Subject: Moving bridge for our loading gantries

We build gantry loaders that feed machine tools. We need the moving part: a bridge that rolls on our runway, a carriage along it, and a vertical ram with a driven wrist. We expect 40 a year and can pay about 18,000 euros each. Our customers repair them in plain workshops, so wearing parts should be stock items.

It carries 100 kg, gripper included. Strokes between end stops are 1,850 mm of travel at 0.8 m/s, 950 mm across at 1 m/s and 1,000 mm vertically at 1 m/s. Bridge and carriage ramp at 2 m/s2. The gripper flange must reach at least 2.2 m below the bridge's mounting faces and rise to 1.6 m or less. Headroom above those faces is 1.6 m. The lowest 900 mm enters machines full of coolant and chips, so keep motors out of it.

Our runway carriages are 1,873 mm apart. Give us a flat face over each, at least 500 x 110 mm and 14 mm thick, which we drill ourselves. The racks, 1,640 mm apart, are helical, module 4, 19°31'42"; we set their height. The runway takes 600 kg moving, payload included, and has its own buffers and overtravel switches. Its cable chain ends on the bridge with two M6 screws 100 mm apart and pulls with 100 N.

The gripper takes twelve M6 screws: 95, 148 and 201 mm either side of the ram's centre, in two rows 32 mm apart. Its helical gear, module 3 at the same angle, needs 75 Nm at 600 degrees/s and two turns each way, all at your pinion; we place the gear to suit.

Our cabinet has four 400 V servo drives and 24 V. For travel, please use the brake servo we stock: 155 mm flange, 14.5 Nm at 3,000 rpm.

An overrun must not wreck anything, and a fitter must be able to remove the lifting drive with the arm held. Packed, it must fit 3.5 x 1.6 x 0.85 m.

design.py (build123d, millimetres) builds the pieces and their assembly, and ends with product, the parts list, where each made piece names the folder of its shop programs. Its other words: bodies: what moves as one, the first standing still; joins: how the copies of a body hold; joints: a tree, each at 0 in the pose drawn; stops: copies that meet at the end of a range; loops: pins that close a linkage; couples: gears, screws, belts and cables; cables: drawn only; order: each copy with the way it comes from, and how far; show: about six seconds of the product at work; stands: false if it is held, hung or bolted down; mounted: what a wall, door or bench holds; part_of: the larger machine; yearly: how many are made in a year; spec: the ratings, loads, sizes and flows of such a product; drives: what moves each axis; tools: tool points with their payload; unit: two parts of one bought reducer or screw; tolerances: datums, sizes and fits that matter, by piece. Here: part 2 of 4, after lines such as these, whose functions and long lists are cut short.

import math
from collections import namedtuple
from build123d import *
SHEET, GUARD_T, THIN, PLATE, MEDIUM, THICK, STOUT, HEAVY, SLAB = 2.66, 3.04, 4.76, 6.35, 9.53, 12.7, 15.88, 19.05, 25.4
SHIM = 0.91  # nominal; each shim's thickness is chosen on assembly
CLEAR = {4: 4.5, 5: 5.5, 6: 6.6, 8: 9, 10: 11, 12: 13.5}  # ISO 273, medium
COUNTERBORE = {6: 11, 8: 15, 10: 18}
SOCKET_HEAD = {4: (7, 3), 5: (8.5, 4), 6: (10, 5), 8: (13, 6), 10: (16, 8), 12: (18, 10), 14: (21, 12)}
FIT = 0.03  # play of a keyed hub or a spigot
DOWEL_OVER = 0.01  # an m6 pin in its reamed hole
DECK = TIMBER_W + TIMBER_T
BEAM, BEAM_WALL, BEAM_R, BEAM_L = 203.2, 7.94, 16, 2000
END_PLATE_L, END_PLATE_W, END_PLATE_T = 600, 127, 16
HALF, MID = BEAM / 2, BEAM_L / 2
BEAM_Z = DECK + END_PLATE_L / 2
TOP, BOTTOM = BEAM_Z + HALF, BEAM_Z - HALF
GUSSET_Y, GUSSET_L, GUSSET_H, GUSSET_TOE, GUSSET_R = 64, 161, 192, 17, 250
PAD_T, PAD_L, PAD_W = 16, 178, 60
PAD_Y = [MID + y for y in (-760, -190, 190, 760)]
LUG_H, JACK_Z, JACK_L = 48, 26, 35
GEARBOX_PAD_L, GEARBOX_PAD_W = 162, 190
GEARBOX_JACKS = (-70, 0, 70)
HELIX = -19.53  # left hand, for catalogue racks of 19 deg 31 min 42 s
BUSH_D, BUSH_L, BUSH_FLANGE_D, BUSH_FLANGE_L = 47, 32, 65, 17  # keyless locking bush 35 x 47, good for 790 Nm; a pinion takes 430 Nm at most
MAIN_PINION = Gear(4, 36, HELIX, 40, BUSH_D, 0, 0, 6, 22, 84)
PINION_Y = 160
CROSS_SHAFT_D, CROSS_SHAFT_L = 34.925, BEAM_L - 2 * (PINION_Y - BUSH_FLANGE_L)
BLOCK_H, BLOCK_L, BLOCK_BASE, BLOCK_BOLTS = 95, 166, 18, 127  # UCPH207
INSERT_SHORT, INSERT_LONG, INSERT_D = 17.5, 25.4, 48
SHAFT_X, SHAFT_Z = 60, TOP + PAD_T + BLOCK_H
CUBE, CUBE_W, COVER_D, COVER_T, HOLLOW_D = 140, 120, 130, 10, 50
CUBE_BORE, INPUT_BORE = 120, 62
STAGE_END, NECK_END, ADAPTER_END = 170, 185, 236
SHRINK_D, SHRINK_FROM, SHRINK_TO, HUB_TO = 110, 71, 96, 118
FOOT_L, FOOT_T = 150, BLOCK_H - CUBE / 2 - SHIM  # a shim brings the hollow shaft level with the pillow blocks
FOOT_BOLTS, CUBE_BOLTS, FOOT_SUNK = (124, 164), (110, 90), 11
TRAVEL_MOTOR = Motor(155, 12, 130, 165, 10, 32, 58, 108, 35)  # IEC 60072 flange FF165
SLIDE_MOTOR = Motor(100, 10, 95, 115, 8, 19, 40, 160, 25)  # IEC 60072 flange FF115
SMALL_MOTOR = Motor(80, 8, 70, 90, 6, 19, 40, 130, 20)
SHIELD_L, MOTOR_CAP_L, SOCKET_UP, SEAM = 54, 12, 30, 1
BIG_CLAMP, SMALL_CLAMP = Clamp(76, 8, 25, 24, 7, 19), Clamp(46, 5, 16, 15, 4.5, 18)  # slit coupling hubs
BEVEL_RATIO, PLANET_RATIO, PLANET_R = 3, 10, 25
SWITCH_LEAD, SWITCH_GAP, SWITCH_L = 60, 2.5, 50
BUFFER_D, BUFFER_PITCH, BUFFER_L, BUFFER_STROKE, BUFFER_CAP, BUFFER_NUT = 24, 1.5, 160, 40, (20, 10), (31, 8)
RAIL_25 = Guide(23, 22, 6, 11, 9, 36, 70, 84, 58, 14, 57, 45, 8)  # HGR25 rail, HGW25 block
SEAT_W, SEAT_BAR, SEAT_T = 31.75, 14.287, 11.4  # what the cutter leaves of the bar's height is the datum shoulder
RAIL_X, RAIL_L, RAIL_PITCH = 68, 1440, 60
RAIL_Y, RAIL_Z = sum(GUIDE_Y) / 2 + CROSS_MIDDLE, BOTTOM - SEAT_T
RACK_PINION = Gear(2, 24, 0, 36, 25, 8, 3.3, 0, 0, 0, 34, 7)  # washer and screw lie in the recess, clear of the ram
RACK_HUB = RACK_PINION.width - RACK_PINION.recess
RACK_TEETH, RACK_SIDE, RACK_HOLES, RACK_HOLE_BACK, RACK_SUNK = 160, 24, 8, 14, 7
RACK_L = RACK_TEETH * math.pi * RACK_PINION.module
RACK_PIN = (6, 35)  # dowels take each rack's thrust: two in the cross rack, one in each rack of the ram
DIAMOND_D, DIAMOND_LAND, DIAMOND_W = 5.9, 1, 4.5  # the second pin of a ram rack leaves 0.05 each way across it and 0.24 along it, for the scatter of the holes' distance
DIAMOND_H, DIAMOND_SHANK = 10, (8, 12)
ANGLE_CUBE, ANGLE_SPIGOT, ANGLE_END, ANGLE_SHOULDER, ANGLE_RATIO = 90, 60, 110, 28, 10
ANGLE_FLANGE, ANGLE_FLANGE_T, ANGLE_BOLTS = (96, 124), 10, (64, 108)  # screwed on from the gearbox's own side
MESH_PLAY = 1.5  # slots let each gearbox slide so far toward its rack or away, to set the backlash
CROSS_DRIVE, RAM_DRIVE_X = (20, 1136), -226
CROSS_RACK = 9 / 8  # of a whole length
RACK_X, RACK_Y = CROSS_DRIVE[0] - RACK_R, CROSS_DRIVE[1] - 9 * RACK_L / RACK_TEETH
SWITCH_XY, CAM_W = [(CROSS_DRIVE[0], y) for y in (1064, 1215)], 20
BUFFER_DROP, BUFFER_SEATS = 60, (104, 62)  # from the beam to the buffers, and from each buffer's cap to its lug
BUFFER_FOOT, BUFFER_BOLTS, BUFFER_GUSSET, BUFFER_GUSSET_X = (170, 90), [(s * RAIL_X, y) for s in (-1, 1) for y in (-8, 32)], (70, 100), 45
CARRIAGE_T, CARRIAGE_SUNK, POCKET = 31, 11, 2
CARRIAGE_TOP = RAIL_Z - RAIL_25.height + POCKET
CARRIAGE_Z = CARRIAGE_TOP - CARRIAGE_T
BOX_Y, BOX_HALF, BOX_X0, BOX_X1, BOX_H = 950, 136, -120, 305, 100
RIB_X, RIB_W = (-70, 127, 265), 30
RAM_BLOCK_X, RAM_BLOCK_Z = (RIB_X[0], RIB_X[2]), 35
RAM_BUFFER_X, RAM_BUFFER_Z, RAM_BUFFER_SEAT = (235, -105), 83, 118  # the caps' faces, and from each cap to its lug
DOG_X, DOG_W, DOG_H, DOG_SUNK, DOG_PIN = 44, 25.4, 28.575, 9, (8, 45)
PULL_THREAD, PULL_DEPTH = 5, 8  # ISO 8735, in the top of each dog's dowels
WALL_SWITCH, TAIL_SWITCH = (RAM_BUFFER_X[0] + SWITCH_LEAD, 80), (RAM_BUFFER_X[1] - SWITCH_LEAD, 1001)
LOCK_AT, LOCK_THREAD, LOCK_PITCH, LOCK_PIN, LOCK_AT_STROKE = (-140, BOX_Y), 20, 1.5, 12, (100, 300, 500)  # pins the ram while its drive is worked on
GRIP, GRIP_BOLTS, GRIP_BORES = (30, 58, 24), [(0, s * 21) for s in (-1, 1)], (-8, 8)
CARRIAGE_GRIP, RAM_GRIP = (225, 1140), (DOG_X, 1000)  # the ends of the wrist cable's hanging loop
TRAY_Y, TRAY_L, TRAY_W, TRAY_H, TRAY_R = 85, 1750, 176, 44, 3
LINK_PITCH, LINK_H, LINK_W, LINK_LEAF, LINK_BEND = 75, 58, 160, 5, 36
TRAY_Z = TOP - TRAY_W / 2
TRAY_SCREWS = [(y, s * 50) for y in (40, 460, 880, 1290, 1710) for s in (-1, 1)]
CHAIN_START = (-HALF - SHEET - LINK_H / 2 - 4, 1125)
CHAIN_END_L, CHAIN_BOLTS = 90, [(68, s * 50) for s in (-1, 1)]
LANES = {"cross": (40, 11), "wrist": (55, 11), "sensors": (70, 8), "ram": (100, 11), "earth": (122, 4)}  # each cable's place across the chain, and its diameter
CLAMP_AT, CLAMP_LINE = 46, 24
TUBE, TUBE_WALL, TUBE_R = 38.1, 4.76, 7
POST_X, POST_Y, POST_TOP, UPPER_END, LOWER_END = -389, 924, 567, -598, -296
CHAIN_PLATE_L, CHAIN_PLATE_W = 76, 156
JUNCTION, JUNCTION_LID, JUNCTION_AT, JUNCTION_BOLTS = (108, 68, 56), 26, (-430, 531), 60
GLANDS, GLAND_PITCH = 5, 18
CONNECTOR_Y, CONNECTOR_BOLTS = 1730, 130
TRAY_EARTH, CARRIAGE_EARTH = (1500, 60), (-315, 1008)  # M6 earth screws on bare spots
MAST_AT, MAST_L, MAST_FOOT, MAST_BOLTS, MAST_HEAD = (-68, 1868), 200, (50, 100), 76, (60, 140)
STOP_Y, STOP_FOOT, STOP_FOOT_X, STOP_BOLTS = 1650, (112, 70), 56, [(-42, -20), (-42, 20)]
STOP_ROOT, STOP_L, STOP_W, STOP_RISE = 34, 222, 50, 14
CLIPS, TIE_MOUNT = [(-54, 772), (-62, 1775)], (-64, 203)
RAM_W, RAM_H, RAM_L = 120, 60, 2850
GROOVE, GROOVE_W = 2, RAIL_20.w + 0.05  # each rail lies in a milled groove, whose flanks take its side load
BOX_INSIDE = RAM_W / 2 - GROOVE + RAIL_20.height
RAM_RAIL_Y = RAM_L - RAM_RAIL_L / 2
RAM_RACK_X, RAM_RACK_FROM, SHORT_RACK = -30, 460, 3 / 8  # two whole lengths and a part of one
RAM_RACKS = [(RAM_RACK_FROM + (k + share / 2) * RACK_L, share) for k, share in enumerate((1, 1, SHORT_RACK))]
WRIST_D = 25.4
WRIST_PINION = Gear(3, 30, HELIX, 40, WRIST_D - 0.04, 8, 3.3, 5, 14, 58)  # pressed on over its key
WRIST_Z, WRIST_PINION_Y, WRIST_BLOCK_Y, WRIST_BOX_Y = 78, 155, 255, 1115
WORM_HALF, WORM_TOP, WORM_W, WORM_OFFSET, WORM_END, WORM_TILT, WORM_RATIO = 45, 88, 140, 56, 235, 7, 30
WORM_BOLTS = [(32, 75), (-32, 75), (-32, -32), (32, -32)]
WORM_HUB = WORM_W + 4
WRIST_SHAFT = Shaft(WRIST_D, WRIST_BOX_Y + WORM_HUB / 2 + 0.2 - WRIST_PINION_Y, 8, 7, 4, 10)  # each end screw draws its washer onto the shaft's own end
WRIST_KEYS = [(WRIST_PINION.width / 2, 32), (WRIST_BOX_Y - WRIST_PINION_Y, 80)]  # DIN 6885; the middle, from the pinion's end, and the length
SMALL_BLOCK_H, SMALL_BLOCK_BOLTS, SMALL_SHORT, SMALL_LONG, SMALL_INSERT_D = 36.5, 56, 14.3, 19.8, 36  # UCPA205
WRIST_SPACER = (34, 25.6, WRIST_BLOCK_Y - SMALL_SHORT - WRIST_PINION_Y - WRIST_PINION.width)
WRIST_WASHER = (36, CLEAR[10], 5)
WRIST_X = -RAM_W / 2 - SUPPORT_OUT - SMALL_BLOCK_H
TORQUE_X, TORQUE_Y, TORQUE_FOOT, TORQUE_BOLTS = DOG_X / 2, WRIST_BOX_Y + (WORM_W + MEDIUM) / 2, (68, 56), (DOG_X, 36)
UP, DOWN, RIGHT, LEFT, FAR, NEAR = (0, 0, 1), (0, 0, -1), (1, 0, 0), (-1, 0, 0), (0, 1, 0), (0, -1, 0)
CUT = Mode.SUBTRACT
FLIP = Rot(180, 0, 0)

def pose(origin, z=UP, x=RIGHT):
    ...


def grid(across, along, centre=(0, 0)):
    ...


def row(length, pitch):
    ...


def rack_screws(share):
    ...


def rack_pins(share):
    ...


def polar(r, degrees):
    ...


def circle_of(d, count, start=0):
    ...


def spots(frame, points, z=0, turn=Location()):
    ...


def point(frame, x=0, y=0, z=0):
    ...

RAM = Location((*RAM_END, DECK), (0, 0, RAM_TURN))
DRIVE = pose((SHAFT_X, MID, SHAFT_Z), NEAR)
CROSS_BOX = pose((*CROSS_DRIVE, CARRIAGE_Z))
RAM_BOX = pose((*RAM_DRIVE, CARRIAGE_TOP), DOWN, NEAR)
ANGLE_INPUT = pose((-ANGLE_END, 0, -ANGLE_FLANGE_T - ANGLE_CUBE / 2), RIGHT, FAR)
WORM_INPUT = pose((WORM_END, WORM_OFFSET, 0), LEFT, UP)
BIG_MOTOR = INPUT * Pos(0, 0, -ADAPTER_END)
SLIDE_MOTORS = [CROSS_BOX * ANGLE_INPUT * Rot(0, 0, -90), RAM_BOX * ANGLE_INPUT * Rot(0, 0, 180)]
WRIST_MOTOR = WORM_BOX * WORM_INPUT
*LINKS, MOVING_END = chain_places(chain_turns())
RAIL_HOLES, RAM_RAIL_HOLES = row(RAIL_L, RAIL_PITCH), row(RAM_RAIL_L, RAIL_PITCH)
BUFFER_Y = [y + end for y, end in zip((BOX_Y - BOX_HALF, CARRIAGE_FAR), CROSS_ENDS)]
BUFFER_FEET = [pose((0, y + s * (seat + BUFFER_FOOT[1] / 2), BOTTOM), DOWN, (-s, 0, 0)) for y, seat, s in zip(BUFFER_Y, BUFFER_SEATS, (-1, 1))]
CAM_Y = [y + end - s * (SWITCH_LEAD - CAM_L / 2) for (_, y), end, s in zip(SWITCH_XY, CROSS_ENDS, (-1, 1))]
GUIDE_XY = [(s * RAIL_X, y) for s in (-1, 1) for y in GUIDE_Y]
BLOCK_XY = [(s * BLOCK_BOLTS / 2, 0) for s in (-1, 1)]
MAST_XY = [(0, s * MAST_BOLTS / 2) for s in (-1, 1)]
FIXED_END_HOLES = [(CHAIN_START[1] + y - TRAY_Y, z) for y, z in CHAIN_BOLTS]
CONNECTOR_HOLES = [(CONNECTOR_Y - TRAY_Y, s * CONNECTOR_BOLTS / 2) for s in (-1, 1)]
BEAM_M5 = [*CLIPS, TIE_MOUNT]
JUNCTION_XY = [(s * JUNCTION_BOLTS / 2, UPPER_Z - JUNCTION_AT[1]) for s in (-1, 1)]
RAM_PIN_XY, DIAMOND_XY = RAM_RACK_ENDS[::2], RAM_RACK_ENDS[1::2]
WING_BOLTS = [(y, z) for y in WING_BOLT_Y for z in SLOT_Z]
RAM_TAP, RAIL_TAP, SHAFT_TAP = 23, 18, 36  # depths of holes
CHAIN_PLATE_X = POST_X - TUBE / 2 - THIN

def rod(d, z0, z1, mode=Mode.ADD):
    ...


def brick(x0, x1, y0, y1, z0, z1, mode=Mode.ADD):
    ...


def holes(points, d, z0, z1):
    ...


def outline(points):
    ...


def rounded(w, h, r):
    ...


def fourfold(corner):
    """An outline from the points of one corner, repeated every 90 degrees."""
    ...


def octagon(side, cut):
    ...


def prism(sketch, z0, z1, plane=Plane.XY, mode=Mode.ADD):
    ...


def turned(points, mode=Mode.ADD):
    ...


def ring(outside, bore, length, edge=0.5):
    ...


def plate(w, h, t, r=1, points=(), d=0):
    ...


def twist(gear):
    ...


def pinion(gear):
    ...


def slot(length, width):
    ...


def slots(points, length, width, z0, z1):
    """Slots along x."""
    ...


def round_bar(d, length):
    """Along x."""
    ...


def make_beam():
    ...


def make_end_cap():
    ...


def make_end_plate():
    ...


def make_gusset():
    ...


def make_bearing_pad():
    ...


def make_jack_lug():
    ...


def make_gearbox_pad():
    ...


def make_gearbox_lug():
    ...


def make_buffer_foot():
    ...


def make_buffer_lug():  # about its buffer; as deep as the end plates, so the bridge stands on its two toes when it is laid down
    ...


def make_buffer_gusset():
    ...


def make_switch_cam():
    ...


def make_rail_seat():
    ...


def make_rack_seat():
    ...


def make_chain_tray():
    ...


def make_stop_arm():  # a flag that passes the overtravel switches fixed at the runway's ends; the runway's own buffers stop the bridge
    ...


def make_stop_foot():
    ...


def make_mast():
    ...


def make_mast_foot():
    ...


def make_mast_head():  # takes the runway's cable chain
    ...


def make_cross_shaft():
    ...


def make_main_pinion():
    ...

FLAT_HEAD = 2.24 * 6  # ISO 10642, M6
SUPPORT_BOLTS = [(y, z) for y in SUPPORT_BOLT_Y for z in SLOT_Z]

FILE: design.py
def make_torque_foot():
    return plate(*TORQUE_FOOT, THICK, 3, grid(*TORQUE_BOLTS), CLEAR[8])


def make_wrist_shaft():
    shaft = WRIST_SHAFT
    with BuildPart() as part:
        add(round_bar(shaft.d, shaft.length))
        with Locations(Plane.YZ):
            rod(shaft.screw, 0, SHAFT_TAP, CUT)
            rod(shaft.screw, shaft.length - SHAFT_TAP, shaft.length, CUT)
        for x, length in WRIST_KEYS:
            slots([(x, 0)], length, shaft.key_w, shaft.d / 2 - shaft.key_sunk, shaft.d / 2)
    return part.part


def make_wrist_pinion():
    return pinion(WRIST_PINION)


def make_wrist_spacer():
    return ring(*WRIST_SPACER)


def make_wrist_washer():
    return ring(*WRIST_WASHER)


# ---- Bought: brake servo motors. The flange face is z = 0, the shaft points to +z
def motor_bolts(m):
    return circle_of(m.circle, 4, 45)


def stator_d(m):
    return round(0.8 * m.side)


def rotor_d(m):
    return round(0.45 * m.side)


def motor_section(m, notch):
    return fourfold([(x * m.side, y * m.side) for x, y in ((0.5, 0.24), (0.44, notch), (notch + 0.02, notch), (notch, notch + 0.02), (notch, 0.44), (0.24, 0.5))])


def tie_screws(m):
    return grid(0.63 * m.side, 0.63 * m.side)


def make_motor_case(m):
    with BuildPart() as part:
        prism(octagon(m.side, 0.05 * m.side), -m.flange, 0)
        prism(motor_section(m, 0.31), -m.case_l, -m.flange)
        with Locations(*tie_screws(m)):
            rod(0.07 * m.side, -m.case_l, 12 - m.case_l)
        turned([(0, 0), ((m.spigot - FIT) / 2, 0), ((m.spigot - FIT) / 2, 2.5), (m.spigot / 2 - 0.5, 3), (0, 3)])
        rod(stator_d(m), -m.case_l, -16, CUT)
        rod(2 * m.journal, -16, -2, CUT)
        rod(m.journal + 1, -2, 3, CUT)
        holes(motor_bolts(m), CLEAR[m.screw], -m.flange, 0)
    return part.part


def socket_place(m):
    """The mouth of the angled M23 socket."""
    return Pos(0, m.side / 2 + SOCKET_UP, -m.case_l + 14)


def make_motor_shield(m):
    z, top = -m.case_l, m.side / 2
    with BuildPart() as part:
        prism(motor_section(m, 0.29), z - SHIELD_L, z - SEAM)
        rod(stator_d(m) + 2, z - SEAM, z)
        with Locations(*tie_screws(m)):
            rod(0.07 * m.side, z - 8, z - SEAM)
            rod(0.055 * m.side, z - 13, z - 8)
            rod(0.025 * m.side, z - 13, z - 10, CUT)
        rod(stator_d(m) - 6, z - SHIELD_L, z - 14, CUT)
        rod(2 * m.journal, z - 14, z, CUT)
        brick(-16, 16, top, top + 5, z - 44, z - 12)
        with Locations(pose((0, top, z - 28), FAR)):
            rod(24, 0, SOCKET_UP)
            with Locations(*grid(25, 25)):
                rod(5, 5, 7)
        with Locations(socket_place(m)):
            rod(28, -56, -14)
            rod(23, -14, 0)
            rod(18, -10, 0, CUT)
    return part.part


def make_motor_cap(m):
    z = -m.case_l - SHIELD_L
    with BuildPart() as part:
        loft([Plane.XY.offset(z) * octagon(m.side - 4, 0.36 * m.side), Plane.XY.offset(z - MOTOR_CAP_L) * octagon(m.side - 14, 0.33 * m.side)])
        rod(52, z - MOTOR_CAP_L + 3, z, CUT)
    return part.part


def stator_slots(m):
    return circle_of((stator_d(m) + rotor_d(m)) / 2, 12)


def make_motor_stator(m):
    with BuildPart() as part:
        rod(stator_d(m), 18 - m.case_l, -34)
        rod(rotor_d(m) + 1, -m.case_l, 0, CUT)
        holes(stator_slots(m), 0.1 * m.side, -m.case_l, 0)
    return part.part


def make_motor_winding(m):
    with BuildPart() as part:
        for z in (-34, 6 - m.case_l):
            rod(stator_d(m) - 4, z, z + 12)
        rod(rotor_d(m) + 4, -m.case_l, 0, CUT)
        with Locations(*stator_slots(m)):
            rod(0.1 * m.side - 0.4, 18 - m.case_l, -34)
    return part.part


def make_motor_rotor(m):
    z, tip, journal, core, disc = -m.case_l, m.shaft_d / 2, m.journal / 2 - FIT, rotor_d(m) / 2, stator_d(m) / 2 - 8
    with BuildPart() as part:
        turned([(0, m.shaft_l), (tip - 1, m.shaft_l), (tip, m.shaft_l - 1), (tip, 3), (journal, 3), (journal, -16.1), (journal + 3, -16.1), (journal + 3, -34), (core, -34), (core, z + 18), (journal + 3, z + 18),
                (journal + 3, z + 0.1), (journal, z + 0.1), (journal, z - 32.3), (disc, z - 32.3), (disc, z - 37), (5, z - 37), (5, z - 53), (0, z - 53)])
    return part.part


def make_motor_bearing(m):
    return ring(2 * m.journal, m.journal, 14)


def make_motor_brake(m):
    return ring(stator_d(m) - 6, m.journal + 2, 18)


def make_motor_encoder(m):
    with BuildPart() as part:
        rod(stator_d(m) - 6, -2, 0)
        rod(46, -16, -2)
        rod(10.2, -14, 0, CUT)
    return part.part


def make_encoder_board():
    with BuildPart() as part:
        rod(44, -1.6, 0)
        brick(-5, 5, -5, 5, -3, -1.6)
        brick(-8, 8, 11, 17, -5.5, -1.6)
    return part.part


def make_motor_plug():
    with BuildPart() as part:
        turned([(11.5, -12), (14, -12), (14, 8), (11, 12), (11, 22), (7, 26), (0, 26), (0, 0), (11.5, 0)])
    return part.part


# ---- Bought: planetary and bevel gearbox
def clamp_screw_place(c):
    return pose((c.radius, -c.seat, c.z), NEAR)


def slit_hub(c):
    brick(0, c.hub, -1, 1, 0, c.z + 12, CUT)
    with Locations(clamp_screw_place(c)):
        rod(SOCKET_HEAD[c.screw][0] + 1, 0, c.hub, CUT)
        rod(CLEAR[c.screw], -c.seat, 0, CUT)
        rod(c.screw, -c.hub, -c.seat, CUT)


def clamp_access(c, frame=Location()):
    with Locations(frame * clamp_screw_place(c)):
        rod(SOCKET_HEAD[c.screw][0] + 2, 0, 100, CUT)


BIG_HUB = Pos(0, 0, -ADAPTER_END) * Rot(0, 0, 90)


def make_gearbox_case():
    with BuildPart() as part:
        Box(CUBE, CUBE, CUBE_W)
        chamfer(part.edges(), 1.5)
        rod(CUBE_BORE, -CUBE_W / 2, CUBE_W / 2, CUT)
        with Locations(Plane.YZ):
            rod(INPUT_BORE, -CUBE / 2, 0, CUT)
        for s in (-1, 1):
            holes(grid(110, 110), 10, s * CUBE_W / 2, s * (CUBE_W / 2 - 8))
            with Locations(Plane.XZ):
                holes(grid(*CUBE_BOLTS), 10, s * CUBE / 2, s * (CUBE / 2 - 20))
    return part.part


def make_gearbox_cover():
    face, r = CUBE_W / 2, COVER_D / 2
    with BuildPart() as part:
        turned([(40, 40), (CUBE_BORE / 2, 40), (CUBE_BORE / 2, face), (r, face), (r, face + COVER_T - 1), (r - 1, face + COVER_T), (32.5, face + COVER_T), (32.5, face), (40, face)])
        holes(circle_of(115, 8, 22.5), 10, face + 4, face + COVER_T)
        holes(circle_of(115, 2, 90), 6, face + 2, face + COVER_T)
    return part.part


def make_gearbox_stage():
    face = -CUBE / 2
    with BuildPart() as part:
        prism(octagon(104, 17), -STAGE_END, face - 50 - SEAM)
        prism(octagon(104 - SEAM, 17), face - 50 - SEAM, face - 50)
        prism(octagon(104, 17), face - 50, face - 14)
        holes(grid(88, 88), 20, face - 50, face - 14)
        prism(octagon(112, 6), face - 14, face)
        with Locations(*grid(88, 88)):
            rod(13, face - 22, face - 14)
            rod(6, face - 22, face - 18, CUT)
        rod(INPUT_BORE, -STAGE_END, face, CUT)
        rod(90, -STAGE_END, -116, CUT)
    return part.part


def make_gearbox_adapter():
    m = TRAVEL_MOTOR
    with BuildPart() as part:
        prism(octagon(104, 17), -NECK_END, -STAGE_END)
        prism(octagon(150, 8), -ADAPTER_END, -NECK_END)
        rod(80, -ADAPTER_END, -STAGE_END, CUT)
        rod(m.spigot, -ADAPTER_END, 28 - ADAPTER_END, CUT)
        holes(motor_bolts(m), m.screw, -ADAPTER_END, 24 - ADAPTER_END)
        clamp_access(BIG_CLAMP, BIG_HUB)
        for side, along in (((0, 1, 0), -59), ((-1, 0, 0), 49)):  # plugs
            with Locations(pose((0, 0, 7 - ADAPTER_END), side, UP)):
                holes([(0, along)], 6, 73, 75)
    return part.part


def make_gearbox_output():
    bore, grip, r = (CROSS_SHAFT_D + FIT) / 2, (CROSS_SHAFT_D - FIT) / 2, HOLLOW_D / 2 - FIT
    with BuildPart() as part:
        turned([(bore, -SHRINK_FROM), (r, -SHRINK_FROM), (r, -39.9), (30, -39.9), (30, -32), (54, -32), (54, -18.3), (36, -12.3), (30, -12.3), (30, 39.9), (r, 39.9), (r, HUB_TO),
                (bore + 1, HUB_TO), (grip, HUB_TO - 2), (grip, SHRINK_FROM), (bore, SHRINK_FROM - 1)])
    return part.part


def make_shrink_disc():
    r, bore = SHRINK_D / 2, HOLLOW_D / 2 - FIT
    with BuildPart() as part:
        turned([(bore, SHRINK_FROM), (r, SHRINK_FROM), (r, 82), (r - 3, 82), (r - 3, 85), (r, 85), (r, SHRINK_TO - 2), (r - 2, SHRINK_TO), (33, SHRINK_TO), (33, HUB_TO - 5), (31, HUB_TO - 3), (bore, HUB_TO - 3)])
        holes(circle_of(88, 3, 60), 16, SHRINK_TO - 10, SHRINK_TO)
        holes(circle_of(88, 3), 8, SHRINK_TO - 10, SHRINK_TO)
        with Locations(*circle_of(88, 3, 60)):
            rod(13, SHRINK_TO - 10, SHRINK_TO - 3)
            rod(6.5, SHRINK_TO - 8, SHRINK_TO, CUT)
    return part.part


def make_locking_bush():  # as drawn tight by its eight screws; its cones are left out
    bore, sleeve, flange, screws = (CROSS_SHAFT_D - FIT) / 2, (BUSH_D + FIT) / 2, BUSH_FLANGE_D / 2, circle_of(52, 8)
    with BuildPart() as part:
        turned([(bore, -BUSH_L), (sleeve, -BUSH_L), (sleeve, 0), (flange, 0), (flange, 7), (flange - 3, 7), (flange - 3, 9), (flange, 9), (flange, BUSH_FLANGE_L), (bore, BUSH_FLANGE_L)])
        with Locations(*screws):
            rod(SOCKET_HEAD[6][0], BUSH_FLANGE_L, BUSH_FLANGE_L + 6)
            rod(SOCKET_HEAD[6][1], BUSH_FLANGE_L + 3, BUSH_FLANGE_L + 6, CUT)
    return part.part


def make_output_seal():  # DIN 3760, 50 x 65 x 8; its lip presses on the hollow shaft
    lip = HOLLOW_D / 2 - 1.3
    with BuildPart() as part:
        turned([(32.5, 0), (32.5, 8), (26, 8), (26, 4.5), (lip, 2.5), (25.5, 1), (27.5, 1), (27.5, 6), (30.5, 6), (30.5, 0)])
    return part.part


def make_planet_carrier():
    with BuildPart() as part:
        turned([(0, -36), (12, -36), (18, -54), (18, -69.9), (15 - FIT, -69.9), (15 - FIT, -116.1), (19, -116.1), (19, -118), (40, -118), (40, -128), (0, -128)])
        with Locations(*circle_of(2 * PLANET_R, 3)):
            rod(12, -152, -128)
    return part.part


def make_sun_shaft():
    hub, bore, floor = BIG_CLAMP.hub / 2, TRAVEL_MOTOR.shaft_d / 2, TRAVEL_MOTOR.shaft_l - ADAPTER_END + 1
    with BuildPart() as part:
        turned([(0, -129), (5, -129), (5, -156), (25 - FIT, -164), (25 - FIT, -202.1), (hub, -204), (hub, -228), (bore, -228), (bore, floor), (0, floor)])
        with Locations(BIG_HUB):
            slit_hub(BIG_CLAMP)
    return part.part


# ---- Bought: angle gearboxes of the carriage and of the wrist
def motor_seat(m, depth):
    rod(m.spigot, 0, 4, CUT)
    rod(SMALL_CLAMP.hub + 2, 0, 32, CUT)
    rod(40, 0, depth, CUT)
    clamp_access(SMALL_CLAMP)
    holes(motor_bolts(m), m.screw, 0, 2 * m.screw + 4)


def make_angle_case():
    with BuildPart() as part:
        prism(octagon(ANGLE_CUBE, 2), -ANGLE_FLANGE_T - ANGLE_CUBE, -ANGLE_FLANGE_T)
        prism(rounded(*ANGLE_FLANGE, 8), -ANGLE_FLANGE_T, 0)
        turned([(0, 0), (ANGLE_SPIGOT / 2 - FIT, 0), (ANGLE_SPIGOT / 2 - FIT, 7), (ANGLE_SPIGOT / 2 - 1, 8), (0, 8)])
        prism(octagon(SLIDE_MOTOR.side, 5), 0, ANGLE_END - ANGLE_CUBE / 2, Plane(ANGLE_INPUT))
        rod(76, -82, -34, CUT)
        rod(35, -94, 8, CUT)
        slots(grid(*ANGLE_BOLTS), CLEAR[8] + 2 * MESH_PLAY, CLEAR[8], -ANGLE_FLANGE_T, 0)
        with Locations(ANGLE_INPUT):
            motor_seat(SLIDE_MOTOR, 85)
    return part.part


def make_angle_output():  # with its key
    r, journal, end = (RACK_PINION.bore - FIT) / 2, 17.5 - FIT, ANGLE_SHOULDER + RACK_HUB - 1
    with BuildPart() as part:
        turned([(0, -93.9), (journal, -93.9), (journal, -76), (36, -76), (36, -62.3), (21, -62.3), (21, -34.1), (journal, -34.1), (journal, ANGLE_SHOULDER), (r, ANGLE_SHOULDER), (r, end - 0.5), (r - 0.5, end), (0, end)])
        brick(0, r + 3, FIT / 2 - RACK_PINION.key_w / 2, RACK_PINION.key_w / 2 - FIT / 2, ANGLE_SHOULDER + 1, end - 1)
        rod(6, end - 16, end, CUT)
    return part.part


def coupling_shaft(steps):
    """A clamp hub for the 19 mm shaft of the slide and wrist motors, and the (radius, z) corners that follow it."""
    bore, floor = SMALL_MOTOR.shaft_d / 2, SMALL_MOTOR.shaft_l + 1
    with BuildPart() as part:
        turned([(0, floor), (bore, floor), (bore, 8), (SMALL_CLAMP.hub / 2, 8), (SMALL_CLAMP.hub / 2, 30), (20 - FIT, 30), (20 - FIT, 58), *steps])
        slit_hub(SMALL_CLAMP)
    return part.part


def make_angle_input():
    return coupling_shaft([(7, 62), (7, 85), (0, 85)])


def make_worm_case():
    with BuildPart() as part:
        brick(-WORM_HALF, WORM_HALF, -WORM_HALF, WORM_TOP, -WORM_W / 2, WORM_W / 2)
        chamfer(part.edges(), 2)
        rod(84, -45, 45, CUT)
        rod(40, -WORM_W / 2, WORM_W / 2, CUT)
        with Locations(WORM_INPUT):
            rod(40, 0, WORM_END + 40, CUT)
        for s in (-1, 1):
            holes(WORM_BOLTS, 8, s * WORM_W / 2, s * (WORM_W / 2 - 18))
    return part.part


def make_worm_adapter():
    with BuildPart() as part:
        prism(octagon(SMALL_MOTOR.side, 4), 0, 115)
        rod(58, 115, WORM_END - WORM_HALF)
        for z in range(124, 190, 12):
            rod(66, z, z + 6)
        motor_seat(SMALL_MOTOR, WORM_END)
    return part.part


def make_worm():
    return coupling_shaft([(10, 62), (10, WORM_END - 34), (15.7, WORM_END - 28), (15.7, WORM_END + 28), (20 - FIT, WORM_END + 28), (20 - FIT, WORM_END + 39.9), (0, WORM_END + 39.9)])


def make_worm_wheel():
    g, bore, end = WRIST_PINION, WRIST_D + FIT, WORM_HUB / 2
    with BuildPart() as part:
        rod(40 - 2 * FIT, -end, end)
        rod(48, -44.9, 44.9)
        rod(80, -12, 12)
        rod(bore, -end, end, CUT)
        brick(0, bore / 2 + g.key_depth, -g.key_w / 2, g.key_w / 2, -end, end, CUT)
    return part.part


# ---- Bought: pillow blocks. The shaft is z, the base lies toward -y
def bearing_face(seat_d, width, insert_d):
    for s in (-1, 1):
        rod(seat_d + 4, s * width / 2, s * (width / 2 - 3), CUT)
        rod(seat_d - 8, s * width / 2, s * (width / 2 - 7), CUT)
    rod(insert_d + 2 * FIT, -width, width, CUT)
    rod(insert_d + 8 + 2 * FIT, -4.05, 4.05, CUT)


def make_pillow_block():
    floor = -BLOCK_H
    with BuildPart() as part:
        rod(92, -18, 18)
        with BuildSketch(Plane.XY.offset(-17)) as pedestal:
            Polygon((-50, floor), (50, floor), (50, floor + BLOCK_BASE + 2), (42, floor + BLOCK_BASE + 2), (44, 0), (-44, 0), (-42, floor + BLOCK_BASE + 2), (-50, floor + BLOCK_BASE + 2), align=None)
            fillet([v for v in pedestal.vertices() if abs(v.X) == 42], 6)
            Rectangle(98, 400, mode=Mode.INTERSECT)
        extrude(amount=34)
        prism(rounded(BLOCK_L, PAD_W, 7), BLOCK_H - BLOCK_BASE, BLOCK_H, Plane.XZ)
        for s in (-1, 1):
            with BuildSketch(Plane.XY.offset(s * 6)):
                with Locations((0, -47)):
                    RectangleRounded(66, 56, 7)
                Circle(46, mode=CUT)
            extrude(amount=s * 12, mode=CUT)
        for x, _ in BLOCK_XY:
            prism(Pos(x, 0) * slot(21, 17), BLOCK_H - BLOCK_BASE, BLOCK_H, Plane.XZ, CUT)
        brick(-36, 36, floor, floor + 4, -PAD_W, PAD_W, CUT)
        with Locations(pose((0, 0, 0), (*polar(1, 140), 0), UP)):
            rod(7, 44, 56)  # grease nipple
        bearing_face(72, 36, INSERT_D)
    return part.part


def make_small_block():
    with BuildPart() as part:
        rod(70, -12.5, 12.5)
        prism(outline([(-38, -SMALL_BLOCK_H), (38, -SMALL_BLOCK_H), (34, 0), (-34, 0)]), -12, 12)
        prism(rounded(84, 38, 4), SMALL_BLOCK_H - 10, SMALL_BLOCK_H, Plane.XZ)
        with Locations(Plane.XZ):
            holes([(s * SMALL_BLOCK_BOLTS / 2, 0) for s in (-1, 1)], 10, SMALL_BLOCK_H - 15, SMALL_BLOCK_H)
        bearing_face(52, 25, SMALL_INSERT_D)
    return part.part


def make_insert(outside, shaft_d, short, long, screw):
    with BuildPart() as part:
        with Locations((0, 0, -short)):
            add(ring(outside, shaft_d + FIT, short + long))
        turned([(outside / 2, -4), (outside / 2 + 4, -4), (outside / 2 + 4, 4), (outside / 2, 4)])  # the row of balls
        with Locations(pose((0, 0, long - screw / 2 - 1), FAR)):  # one of its two set screws
            rod(screw, 0, outside, CUT)
    return part.part


# ---- Bought: ball rails and racks
def rail_section(g, play=0.0):
    w, h = g.w / 2 + play, g.h + play
    side = [(w, 0), (w, 0.3 * g.h + play), (w - 3, 0.45 * g.h + play), (w - 3, 0.62 * g.h - play), (w, 0.76 * g.h - play), (w, h - 2), (w - 2, h)]
    return outline(side + [(-x, z) for x, z in side[::-1]])


def make_rail(g, length, places):
    with BuildPart() as part:
        prism(rail_section(g), -length / 2, length / 2, Plane.XZ)
        holes([(0, y) for y in places], g.screw + 1, 0, g.h)
        holes([(0, y) for y in places], g.head_d, g.h - g.head_h, g.h)
    return part.part


def make_guide_block(g):
    waist = g.across / 2 - g.bolt / 2 - 1
    with BuildPart() as part:
        brick(-waist, waist, -g.block_l / 2, g.block_l / 2, 5, g.height - 1)
        chamfer(part.edges().filter_by(Axis.Y), 2)
        brick(-g.block_w / 2, g.block_w / 2, -g.steel_l / 2, g.steel_l / 2, g.height - g.flange_t, g.height)
        prism(rail_section(g, 0.04), -g.block_l, g.block_l, Plane.XZ, CUT)
        holes(grid(g.across, g.along), g.bolt, 0, g.height)
    return part.part


def rack_outline(module, pitch, teeth, height):
    """Teeth toward +y, the pitch line on y = 0, a gap on x = 0 if their number is even."""
    slope, points = math.tan(math.radians(20)) * pitch / math.pi / module, []
    for k in range(teeth):
        x = (k + 0.5 - teeth / 2) * pitch
        points += [(x + s * (pitch / 4 - y * slope), y) for s, y in ((-1, -1.25 * module), (-1, module), (1, module), (1, -1.25 * module))]
    end = teeth * pitch / 2
    return outline([(-end, module - height), (-end, -1.25 * module), *points, (end, -1.25 * module), (end, module - height)])


def make_rack(share=1):
    points = [(x, -RACK_HOLE_BACK) for x in rack_screws(share)]
    with BuildPart() as part:
        prism(rack_outline(RACK_PINION.module, RACK_L / RACK_TEETH, round(share * RACK_TEETH), RACK_SIDE), 0, RACK_SIDE)
        holes(points, 7, 0, RACK_SIDE)
        holes(points, COUNTERBORE[6], RACK_SIDE - RACK_SUNK, RACK_SIDE)
        holes([(x, -RACK_HOLE_BACK) for x in rack_pins(share)], RACK_PIN[0], 0, RACK_SIDE)  # reamed with the bed once the rack is set
    return part.part


RUNWAY_L, RUNWAY_SIDE, RUNWAY_TEETH = 1000, 39, 75


def make_runway_rack():
    with BuildPart() as part:
        lean = math.radians(HELIX)
        extrude(rack_outline(MAIN_PINION.module, RUNWAY_L / RUNWAY_TEETH, RUNWAY_TEETH, RUNWAY_SIDE), RUNWAY_SIDE / math.cos(lean), dir=(math.sin(lean), 0, math.cos(lean)))
        holes([(x - 7, -23) for x in row(RUNWAY_L, 125)], 10, 0, RUNWAY_SIDE)
    return part.part


# ---- Bought: cable chain. A link's rear pivot is the z axis, it points along x and bends toward -y
def link_leaf(length, pivot_d, relieved=True):
    """One leaf of a side plate: round about its pivot, and hollowed for its neighbour, which it stops both ways."""
    r, stop = LINK_H / 2, LINK_H / 2 * math.tan(math.radians(LINK_BEND + 1))
    with BuildSketch(mode=Mode.PRIVATE) as sketch:
        Circle(r)
        if relieved:
            Polygon((0, -r), (length - stop, -r), (length, 0), (length - 12, r), (0, r), align=None)
            with Locations((length, 0)):
                Circle(r + 0.5, mode=CUT)
        else:
            Polygon((0, -r), (length, -r), (length, r), (0, r), align=None)
        Circle(pivot_d / 2, mode=CUT)
    return sketch.sketch


PIVOT_D, PIVOT_CAP_D, PIVOT_CAP_T = 14, 22, 2


def outer_leaves(leaf):
    for z in (0, LINK_W - LINK_LEAF):
        prism(leaf, z, z + LINK_LEAF)
    for z in (0, LINK_W - PIVOT_CAP_T):
        rod(PIVOT_CAP_D, z, z + PIVOT_CAP_T, CUT)


def inner_leaves(leaf, x):
    for z in (LINK_LEAF, LINK_W - 2 * LINK_LEAF):
        prism(Pos(x, 0) * Rot(0, 180, 0) * leaf, z, z + LINK_LEAF)
    for z in (LINK_LEAF, LINK_W - LINK_LEAF - 0.2):
        holes([(x, 0)], LINK_H + 1, z, z + 0.2)

def make_chain_link():
    r, x = LINK_H / 2, LINK_PITCH / 2
    with BuildPart() as part:
        outer_leaves(link_leaf(LINK_PITCH, PIVOT_D))
        inner_leaves(link_leaf(LINK_PITCH, PIVOT_D + 0.3), LINK_PITCH)
        brick(x - 14, x + 14, r - 5, r, 2 * LINK_LEAF, LINK_W - 2 * LINK_LEAF)
        brick(x - 9, x + 9, -r, 5 - r, 2 * LINK_LEAF, LINK_W - 2 * LINK_LEAF)
        for dx in (-7, 0, 7):
            brick(x + dx - 1.5, x + dx + 1.5, r - 2, r, 32, LINK_W - 32, CUT)
    return part.part


def chain_end_holes(side):
    with Locations(Plane.XZ):
        holes([(side * x, LINK_W / 2 + z) for x, z in CHAIN_BOLTS], CLEAR[6], -LINK_H, LINK_H)


FIXED_FLOOR, MOVING_FLOOR, END_FLOOR_T = -HALF - SHEET - CHAIN_START[0], CHAIN_PLATE_X - MOVING_END.position.X, 6


def make_chain_fixed_end():
    with BuildPart() as part:
        inner_leaves(link_leaf(CHAIN_END_L, PIVOT_D + 0.3, False), 0)
        brick(-CHAIN_END_L, -40, FIXED_FLOOR - END_FLOOR_T, FIXED_FLOOR, LINK_LEAF, LINK_W - LINK_LEAF)
        chain_end_holes(-1)
    return part.part


def make_chain_moving_end():
    with BuildPart() as part:
        outer_leaves(link_leaf(CHAIN_END_L, PIVOT_D, False))
        brick(40, CHAIN_END_L, -MOVING_FLOOR, END_FLOOR_T - MOVING_FLOOR, 0, LINK_W)
        brick(-LINK_H, CHAIN_END_L, -LINK_H, -MOVING_FLOOR, 0, LINK_W, CUT)
        holes([(72, -12), (72, 14)], 9, 0, LINK_W)
        chain_end_holes(1)
    return part.part


def make_cable_clamp():  # strain relief in each end of the chain
    with BuildPart() as part:
        brick(-6, 6, 0, CLAMP_LINE + 12, 2 * LINK_LEAF, LINK_W - 2 * LINK_LEAF)
        with Locations(Plane.YZ):
            for height, d in LANES.values():
                holes([(CLAMP_LINE, height)], d, -6, 6)
    return part.part


def make_pivot_cap():
    with BuildPart() as part:
        rod(PIVOT_CAP_D, 0, PIVOT_CAP_T)
        rod(PIVOT_D, PIVOT_CAP_T, 2 * LINK_LEAF)
    return part.part


# ---- Bought: electrical fittings, buffers and fasteners
def make_junction_box():
    w, h, depth = JUNCTION
    with BuildPart() as part:
        prism(rounded(w, h, 10), 0, depth)
        prism(rounded(w - 6, h - 6, 7), 3, depth, mode=CUT)
        holes(JUNCTION_XY, CLEAR[4], 0, 3)
        with Locations(pose((0, -h / 2, depth / 2), NEAR)), GridLocations(GLAND_PITCH, 1, GLANDS, 1):  # glands
            rod(15, 0, 14)
            rod(7, -3, 14, CUT)
    return part.part


def make_junction_lid():
    w, h, depth = JUNCTION
    with BuildPart() as part:
        prism(rounded(w, h, 10), depth, depth + JUNCTION_LID)
        prism(rounded(w - 6, h - 6, 7), depth, depth + JUNCTION_LID - 3, mode=CUT)
        with Locations(pose((-w / 2, -12, depth + JUNCTION_LID / 2), LEFT, UP)):
            rod(20, 0, 24)
            rod(9, -3, 24, CUT)
    return part.part


def make_terminal_strip():
    with BuildPart() as part:
        brick(-40, 40, -16, 4, 3, 23)
        holes([(x, -6) for x in row(80, 8)], 4, 17, 23)
    return part.part


def make_base_connector():
    with BuildPart() as part:
        prism(rounded(44, CONNECTOR_BOLTS + 16, 4), 0, END_FLOOR_T)
        prism(rounded(44, 112, 6), 0, 40)
        prism(rounded(34, 100, 3), 30, 40, mode=CUT)
        holes([(0, z) for _, z in CONNECTOR_HOLES], CLEAR[6], 0, END_FLOOR_T)
    return part.part


EARTH_BARREL = pose((-18, 0, 3.2), LEFT, FAR)


def make_limit_switch():
    with BuildPart() as part:
        rod(12, -SWITCH_L, 0)
        rod(9, 0, 8)
    return part.part


def make_switch_nut():
    with BuildPart() as part:
        hex_head(17, 4)
        rod(12, 0, 4, CUT)
    return part.part


def make_earth_terminal():
    with BuildPart() as part:
        rod(11, 0, 1)
        brick(-16, 0, -3, 3, 0, 1)
        with Locations(EARTH_BARREL):
            rod(6, -8, 0)
        rod(6.5, 0, 1, CUT)
    return part.part


def make_conduit_clip():
    with BuildPart() as part:
        prism(Pos(0, 22) * rounded(32, 44, 3), -10, 10, Plane.XZ)
        prism(Pos(0, 23) * rounded(24, 28, 9), -10, 10, Plane.XZ, CUT)
        rod(10.5, 4, 44, CUT)
        rod(CLEAR[5], 0, 4, CUT)
    return part.part


def make_runway_socket():
    with BuildPart() as part:
        turned([(0, -14), (15, -14), (15, -10), (12, -10), (12, 10), (12.5, 10), (11.5, 14), (11.5, 24), (9, 24), (9, -6), (0, -6)])
    return part.part


def make_tie_mount():
    with BuildPart() as part:
        prism(rounded(24, 16, 3), 0, 11)
        brick(-6, 6, -8, 8, 4, 11, CUT)
        brick(-12, 12, -4, 4, 5, 8, CUT)
        rod(CLEAR[5], 0, 4, CUT)
    return part.part


BUFFER_NOSE = BUFFER_CAP[1] + BUFFER_STROKE + 2


def make_buffer():  # from the face of its cap; threaded all along
    with BuildPart() as part:
        rod(BUFFER_D, -BUFFER_L, -BUFFER_NOSE)
        rod(8, 20 - BUFFER_L, -BUFFER_NOSE, CUT)
        prism(hexagon(10), -BUFFER_L, 6 - BUFFER_L, mode=CUT)
    return part.part


def make_buffer_rod():
    with BuildPart() as part:
        rod(BUFFER_CAP[0], -BUFFER_CAP[1], 0)
        rod(8 - FIT, 22 + BUFFER_STROKE - BUFFER_L, -BUFFER_CAP[1])
    return part.part


def make_buffer_nut():  # for a hook spanner
    d, length = BUFFER_NUT
    with BuildPart() as part:
        add(ring(d, BUFFER_D, length))
        holes(circle_of(d + 1, 4, 45), 4, 0, length)
    return part.part


LOCK_REACH = CARRIAGE_T + BOX_H - RAM_BLOCK_Z - RAM_H / 2 - 3  # its nose ends 3 over the ram


def make_lock_body():
    with BuildPart() as part:
        hex_head(24, 10)
        rod(LOCK_THREAD, -LOCK_REACH, 0)
        rod(LOCK_PIN, -LOCK_REACH, 10, CUT)
    return part.part


def make_lock_bolt():  # drawn back and latched; let go, it springs 14 toward the ram
    with BuildPart() as part:
        turned([(0, 1 - LOCK_REACH), (LOCK_PIN / 2 - 1, 1 - LOCK_REACH), ((LOCK_PIN - FIT) / 2, 2 - LOCK_REACH), ((LOCK_PIN - FIT) / 2, 24), (10, 24), (10, 36), (16, 40), (16, 46), (0, 48)])
    return part.part


def make_cable_grip():
    w, length, h = GRIP
    with BuildPart() as part:
        prism(rounded(w, length, 3), 0, h)
        holes(GRIP_BOLTS, CLEAR[6], 0, h)
        with Locations(Plane.YZ):
            holes([(y, h / 2) for y in GRIP_BORES], LANES["wrist"][1], -w / 2, w / 2)
    return part.part


def make_gripper_socket():
    neck, half = LANES["wrist"][1] / 2, GRIP[0] / 2
    with BuildPart() as part:
        turned([(0, -half - 6), (neck - 2, -half - 6), (neck, -half), (neck, half), (7.5, half), (7.5, half + 12), (5.5, half + 12), (5.5, half + 3), (0, half + 3)])
    return part.part


def hexagon(across):
    return outline(circle_of(across / math.cos(math.radians(30)), 6))


def make_cap_screw(d, length):
    head, key = SOCKET_HEAD[d]
    with BuildPart() as part:
        turned([(0, -length), (d / 2 - 0.6, -length), (d / 2, 0.6 - length), (d / 2, 0), (head / 2, 0), (head / 2, 0.9 * d), (head / 2 - 0.09 * d, d), (0, d)])
        prism(hexagon(key), 0.45 * d, d, mode=CUT)
    return part.part


def make_button_screw(d, length):
    head, key = {4: (7.6, 2.5), 5: (9.5, 3), 6: (10.5, 4)}[d]
    with BuildPart() as part:
        with BuildSketch(Plane.XZ):
            with BuildLine():
                Polyline((0.42 * d, 0.55 * d), (0, 0.55 * d), (0, -length), (d / 2, -length), (d / 2, 0), (head / 2, 0), (head / 2, 0.08 * d))
                RadiusArc((head / 2, 0.08 * d), (0.42 * d, 0.55 * d), -0.6 * head)
            make_face()
        revolve()
        prism(hexagon(key), 0.2 * d, d, mode=CUT)
    return part.part


def make_flat_screw(length):
    with BuildPart() as part:
        turned([(0, -length), (2.4, -length), (3, 0.6 - length), (3, 3 - FLAT_HEAD / 2), (FLAT_HEAD / 2, 0), (0, 0)])
        prism(hexagon(4), -2.6, 0, mode=CUT)
    return part.part


def make_dowel(d, length):
    with BuildPart() as part:
        rod(d + DOWEL_OVER, 0, length)
        chamfer(part.edges().filter_by(GeomType.CIRCLE), d / 10)
    return part.part


def make_dog_pin():  # it stands in a blind hole, and is drawn by its thread
    with BuildPart() as part:
        add(make_dowel(*DOG_PIN))
        rod(PULL_THREAD, DOG_PIN[1] - PULL_DEPTH, DOG_PIN[1], CUT)
    return part.part


def make_diamond_pin():  # its head is relieved along y; the rack lies over its shank and keeps it in
    (d, shank), land, waist, r, lead = DIAMOND_SHANK, DIAMOND_LAND / 2, DIAMOND_W / 2, DIAMOND_D / 2, 0.6
    x, seat_r = math.sqrt(r ** 2 - land ** 2), (d + DOWEL_OVER) / 2
    with BuildPart() as part:
        turned([(0, -shank), (seat_r - lead, -shank), (seat_r, lead - shank), (seat_r, 0), (r, 0), (r, DIAMOND_H - lead), (r - lead, DIAMOND_H), (0, DIAMOND_H)])
        for s in (-1, 1):
            prism(outline([(-d, s * land), (-x, s * land), (0, s * waist), (x, s * land), (d, s * land), (0, s * d)]), 0, DIAMOND_H, mode=CUT)
    return part.part


def make_set_screw(d):
    with BuildPart() as part:
        rod(d, -d, 0)
        prism(hexagon(d / 2), -0.4 * d, 0, mode=CUT)
    return part.part


def hex_head(across, height):
    prism(hexagon(across), 0, height)
    turned([(0, 0), (across / 2, 0), (0.6 * across, 1.2), (0.6 * across, height - 1.2), (across / 2, height), (0, height)], Mode.INTERSECT)


def make_jack_screw():
    with BuildPart() as part:
        hex_head(16, 6.4)
        rod(10, -JACK_L, 0)
    return part.part


def make_jack_nut():
    with BuildPart() as part:
        hex_head(16, 8.4)
        rod(10, 0, 8.4, CUT)
    return part.part


def make_wing_nut():
    with BuildPart() as part:
        hex_head(13, 6.8)
        turned([(0, 6.8), (6.1, 6.8), (5.2, 9.2), (0, 9.2)])
        rod(8, 0, 9.2, CUT)
    return part.part


def make_slot_nut():
    with BuildPart() as part:
        brick(-10, 10, -7, 7, -5, 0)
        brick(-10, 10, -3.9, 3.9, 0, 4)
        rod(8, -5, 4, CUT)
    return part.part


def make_key(length):
    with BuildPart() as part:
        prism(slot(length - 0.2, WRIST_SHAFT.key_w - 0.02), 0, WRIST_SHAFT.key_h)
    return part.part


def make_wood_screw():
    with BuildPart() as part:
        turned([(0, -80), (0.2, -80), (2.5, -74), (2.5, -2.5), (5, 0), (0, 0)])
        prism(hexagon(4), -2, 0, mode=CUT)
    return part.part


# ---- Where the copies sit
SHAFT = DRIVE * Rot(0, 0, 70)  # x points to a tooth at mid-face of each pinion; on site both are turned into their racks before the bushes are drawn tight
SHAFT_ENDS = [SHAFT * turn * Pos(0, 0, MID - PINION_Y) for turn in (Location(), FLIP)]  # the pinions' outer faces
WRIST = RAM * pose((WRIST_X, WRIST_PINION_Y, WRIST_Z), NEAR) * Rot(0, 0, 70)
WRIST_ENDS = [WRIST, WRIST * Pos(0, 0, -WRIST_SHAFT.length) * FLIP]
ALONG_SHAFT = pose((0, 0, 0), RIGHT, DOWN)
KEYS = [WRIST * ALONG_SHAFT * Pos(x, 0, WRIST_D / 2 - WRIST_SHAFT.key_sunk) for x, _ in WRIST_KEYS]
PADS = [Pos(SHAFT_X, y, TOP) for y in PAD_Y]
GEARBOX_PAD = Pos(SHAFT_X, MID, TOP)
PILLOWS = [pose((SHAFT_X, y, SHAFT_Z), *axes) for y, axes in zip(PAD_Y, [(FAR, LEFT), (NEAR, RIGHT)] * 2)]
SMALL_PILLOW = RAM * pose((WRIST_X, WRIST_BLOCK_Y, WRIST_Z), FAR, DOWN)
JACKS = [(PAD_L, BLOCK_L, y) for y in PAD_Y] + [(GEARBOX_PAD_L, FOOT_L, MID + y) for y in GEARBOX_JACKS]
RAILS = [pose((s * RAIL_X, RAIL_Y, RAIL_Z), DOWN) for s in (-1, 1)]
GUIDES = [pose((x, y, RAIL_Z), DOWN) for x, y in GUIDE_XY]
RAM_RAILS = [RAM * pose((s * (RAM_W / 2 - GROOVE), RAM_RAIL_Y, RAM_H / 2), (s, 0, 0), UP) for s in (-1, 1)]
RACK = pose((RACK_X, RACK_Y, RAIL_Z), DOWN, FAR)
RACKS = [RAM * pose((RAM_RACK_X, y, RAM_H), UP, NEAR) for y, _ in RAM_RACKS]
RACK_PINS = spots(RACK, [(x, -RACK_HOLE_BACK) for x in rack_pins(CROSS_RACK)]) + spots(RAM, RAM_PIN_XY, RAM_H)
DIAMOND_PINS = spots(RAM, DIAMOND_XY, RAM_H)
CARRIAGE = Pos(0, 0, CARRIAGE_Z)
BOX_FLOOR = CARRIAGE_Z - BOX_H
RAM_AXIS_Z = BOX_FLOOR + RAM_BLOCK_Z
BUFFERS = [*[pose((0, y, BOTTOM - BUFFER_DROP), facing) for y, facing in zip(BUFFER_Y, (FAR, NEAR))],
           *[pose((x, BOX_Y + DOG_X, BOX_FLOOR + RAM_BUFFER_Z), facing, FAR) for x, facing in zip(RAM_BUFFER_X, (RIGHT, LEFT))]]
BUFFER_NUTS = [at * Pos(0, 0, -seat) for at, seat in zip(BUFFERS, (*BUFFER_SEATS, RAM_BUFFER_SEAT, RAM_BUFFER_SEAT))]
BUFFER_LUGS = [pose(point(at, z=-back), NEAR) for at, back in zip(BUFFER_NUTS, (0, HEAVY))]
RAM_STOPS = [pose(point(at, z=-back), RIGHT, FAR) for at, back in zip(BUFFER_NUTS[2:], (SLAB, 0))]
WALLS = [pose((0, y, BOX_FLOOR), NEAR) for y in (BOX_Y - BOX_INSIDE, BOX_Y + BOX_INSIDE + SHIM)]
RIBS = [[pose((x - MEDIUM / 2, wall.position.Y + s * (THICK + RIB_W / 2), BOX_FLOOR + BOX_H / 2), RIGHT, FAR) for x in RIB_X] for wall, s in zip(WALLS, (-1, 1))]
COVER = Pos(0, BOX_Y, BOX_FLOOR - MEDIUM)
RAM_GUIDES = [pose((x, BOX_Y + s * (RAM_W / 2 - GROOVE), RAM_AXIS_Z), (0, s, 0), UP) for x in RAM_BLOCK_X for s in (-1, 1)]
ANGLE_BOXES = [CROSS_BOX, RAM_BOX]
ANGLE_WASHERS = [p for at in ANGLE_BOXES for p in spots(at, grid(*ANGLE_BOLTS), -ANGLE_FLANGE_T, FLIP)]
FOOT_WASHERS = spots(GEARBOX_PAD, grid(*FOOT_BOLTS), PAD_T + SHIM + FOOT_T)
SWITCH_BACK = SWITCH_GAP + SWITCH_L
SWITCHES = [*spots(Location(), SWITCH_XY, BOTTOM - MEDIUM - SWITCH_BACK, FLIP), WALLS[1] * Pos(*WALL_SWITCH, BOX_INSIDE + SHIM - DOG_X - DOG_W / 2 - SWITCH_BACK) * FLIP,
            Pos(*TAIL_SWITCH, RAM_AXIS_Z + RAM_H / 2 + DOG_H + SWITCH_BACK)]
SWITCH_NUTS = [*spots(CARRIAGE, SWITCH_XY, CARRIAGE_T), WALLS[1] * Pos(*WALL_SWITCH, -THICK) * FLIP, Pos(*TAIL_SWITCH, CARRIAGE_TOP)]
LOCK = Pos(*LOCK_AT, CARRIAGE_TOP)
GRIPS = [Pos(*CARRIAGE_GRIP, BOX_FLOOR), RAM * Pos(*RAM_GRIP, RAM_H)]
GRIP_WAYS = [[at * pose((0, y, GRIP[2] / 2), RIGHT, FAR) for y in GRIP_BORES] for at in GRIPS]
TRAY = pose((-HALF, TRAY_Y, TRAY_Z), LEFT, FAR)
EARTHS = [TRAY * Pos(*TRAY_EARTH, SHEET) * Rot(0, 0, 180), CARRIAGE * Pos(*CARRIAGE_EARTH, CARRIAGE_T)]
CABLE_CLAMPS = [LINKS[0] * Pos(-CLAMP_AT, FIXED_FLOOR - END_FLOOR_T) * Rot(0, 0, 180), MOVING_END * Pos(CLAMP_AT, END_FLOOR_T - MOVING_FLOOR)]
CHAIN_PLATE = pose((CHAIN_PLATE_X, MOVING_END.position.Y + CHAIN_END_L - CHAIN_PLATE_L / 2, TRAY_Z), RIGHT, FAR)
JUNCTION_BOX = pose((JUNCTION_AT[0], POST_Y + TUBE / 2, JUNCTION_AT[1]), FAR, LEFT)
WINGS = [RAM * Pos(RAM_W / 2, 0, RAM_H / 2), RAM * Pos(-RAM_W / 2, 0, RAM_H / 2) * Rot(0, 180, 0)]
SLOT_BOLTS = [RAM * pose((-RAM_W / 2, y, z), LEFT, FAR) for y, z in SUPPORT_BOLTS]
WING_FACES = [[RAM * pose((s * (RAM_W / 2 + THIN), y, z), (s, 0, 0), FAR) for y, z in WING_BOLTS] for s in (1, -1)]
RUNWAY_SOCKET = pose((*CLIPS[1], TOP + 23), FAR)
RUNWAY = Location((-452, 1770, DECK), (0, 0, -6))
MOTORS = [(BIG_MOTOR, TRAVEL_MOTOR), *[(at, SLIDE_MOTOR) for at in SLIDE_MOTORS], (WRIST_MOTOR, SMALL_MOTOR)]
SMALL_HUBS = [at * ANGLE_INPUT for at in ANGLE_BOXES] + [WRIST_MOTOR * Rot(0, 0, 180)]
CLAMP_SCREWS = [at * clamp_screw_place(SMALL_CLAMP) for at in SMALL_HUBS]
PLUGS = [at * socket_place(m) for at, m in MOTORS]
CABINET_PLUG = pose((-135, 188, DECK + 14), LEFT, FAR)


def each(piece, places):
    return [place * piece for place in places]


def shifted(places, z, turn=Location()):
    return [place * Pos(0, 0, z) * turn for place in places]


def set_screw_place(shaft_d, long, d):
    return pose((0, shaft_d / 2 + d, long - d / 2 - 1), FAR)


if __name__ == "__main__":
    big, slide, small = TRAVEL_MOTOR, SLIDE_MOTOR, SMALL_MOTOR
    assembly = Compound(children=[
        Pos(0, 0, BEAM_Z) * make_beam(),  # Beam-1
        *each(make_end_cap(), [pose((0, y, BEAM_Z), NEAR) for y in (THIN, BEAM_L)]),  # End cap
        *each(make_end_plate(), [pose((HALF, y, BEAM_Z), RIGHT, UP) for y in (END_PLATE_W / 2, BEAM_L - END_PLATE_W / 2)]),  # End plate
        *each(make_gusset(), [p for y in (GUSSET_Y, BEAM_L - GUSSET_Y - MEDIUM) for p in (pose((HALF, y + MEDIUM, TOP), NEAR), pose((HALF, y, BOTTOM), FAR))]),  # Gusset
        *each(make_bearing_pad(), PADS),  # Bearing pad
        *each(make_jack_lug(), [pad * pose((PAD_L / 2, 0, LUG_H / 2), RIGHT, FAR) for pad in PADS]),  # Jack lug
        GEARBOX_PAD * make_gearbox_pad(),  # Gearbox pad-1
        GEARBOX_PAD * pose((GEARBOX_PAD_L / 2, 0, LUG_H / 2), RIGHT, FAR) * make_gearbox_lug(),  # Gearbox lug-1
        *each(make_rail_seat(), shifted(RAILS, -SEAT_T)),  # Rail seat
        pose((RACK_X - RACK_HOLE_BACK, RACK_Y, BOTTOM), DOWN) * make_rack_seat(),  # Rack seat-1
        *each(make_switch_cam(), [pose((CROSS_DRIVE[0], y, BOTTOM), DOWN) for y in CAM_Y]),  # Switch cam
        *each(make_buffer_foot(), BUFFER_FEET),  # Buffer foot
        *each(make_buffer_lug(), BUFFER_LUGS),  # Buffer lug
        *each(make_buffer_gusset(), [at * pose((s * BUFFER_GUSSET_X - MEDIUM / 2, HEAVY - BUFFER_FOOT[1] / 2, THICK), RIGHT, FAR) for at in BUFFER_FEET for s in (-1, 1)]),  # Buffer gusset
        *each(make_cap_screw(10, 20), [p for at in BUFFER_FEET for p in spots(at, BUFFER_BOLTS, THICK)]),  # Buffer screw
        *each(make_buffer(), BUFFERS),  # Buffer
        *each(make_buffer_rod(), BUFFERS),  # Buffer rod
        *each(make_buffer_nut(), BUFFER_NUTS),  # Buffer nut
        *each(make_rail(RAIL_25, RAIL_L, RAIL_HOLES), RAILS),  # Cross rail
        *each(make_cap_screw(6, 20), [at * Pos(0, y, RAIL_25.h - RAIL_25.head_h) for at in RAILS for y in RAIL_HOLES]),  # Cross rail screw
        RACK * make_rack(CROSS_RACK),  # Cross rack-1
        *each(make_cap_screw(6, 25), [RACK * Pos(x, -RACK_HOLE_BACK, RACK_SIDE - RACK_SUNK) for x in rack_screws(CROSS_RACK)]),  # Cross rack screw
        *each(make_dowel(*RACK_PIN), shifted(RACK_PINS, RACK_SIDE - RACK_PIN[1])),  # Rack pin
        TRAY * make_chain_tray(),  # Chain tray-1
        *each(make_button_screw(6, 10), spots(TRAY, TRAY_SCREWS, SHEET)),  # Tray screw
        TRAY * Pos(CONNECTOR_Y - TRAY_Y, 0, SHEET) * make_base_connector(),  # Base connector-1
        *each(make_cap_screw(6, 16), spots(TRAY, FIXED_END_HOLES + CONNECTOR_HOLES, SHEET + END_FLOOR_T)),  # Anchor screw
        Pos(STOP_FOOT_X, STOP_Y, TOP) * make_stop_foot(),  # Stop foot-1
        pose((STOP_ROOT, STOP_Y + MEDIUM / 2, TOP + THICK), NEAR) * make_stop_arm(),  # Stop arm-1
        *each(make_cap_screw(8, 25), spots(Pos(STOP_FOOT_X, STOP_Y, TOP), STOP_BOLTS, THICK)),  # Stop screw
        Pos(*MAST_AT, TOP) * make_mast_foot(),  # Mast foot-1
        pose((*MAST_AT, TOP + PLATE), NEAR, UP) * make_mast(),  # Mast-1
        Pos(*MAST_AT, TOP + PLATE + MAST_L) * Rot(0, 0, 90) * make_mast_head(),  # Mast head-1
        *each(make_cap_screw(8, 16), spots(Pos(*MAST_AT, TOP), MAST_XY, PLATE)),  # Mast screw
        *each(make_conduit_clip(), spots(Location(), CLIPS, TOP)),  # Conduit clip
        RUNWAY_SOCKET * make_runway_socket(),  # Runway socket-1
        Pos(*TIE_MOUNT, TOP) * make_tie_mount(),  # Tie mount-1
        *each(make_button_screw(5, 10), spots(Location(), BEAM_M5, TOP + 4)),  # Clip screw

        SHAFT_ENDS[0] * Pos(0, 0, BUSH_FLANGE_L) * ALONG_SHAFT * make_cross_shaft(),  # Cross shaft-1
        *each(make_main_pinion(), shifted(SHAFT_ENDS, -MAIN_PINION.width, Rot(0, 0, -twist(MAIN_PINION) / 2))),  # Main pinion
        *each(make_locking_bush(), SHAFT_ENDS),  # Locking bush
        *each(make_pillow_block(), PILLOWS),  # Pillow block
        *each(make_insert(INSERT_D, CROSS_SHAFT_D, INSERT_SHORT, INSERT_LONG, 6), PILLOWS),  # Bearing insert
        *each(make_set_screw(6), [at * set_screw_place(CROSS_SHAFT_D, INSERT_LONG, 6) for at in PILLOWS] + [SMALL_PILLOW * set_screw_place(WRIST_D, SMALL_LONG, 6)]),  # Set screw
        *each(ring(28, 15, 2.5, 0.1), [p for pad in PADS for p in spots(pad, BLOCK_XY, PAD_T + BLOCK_BASE)]),  # Block washer
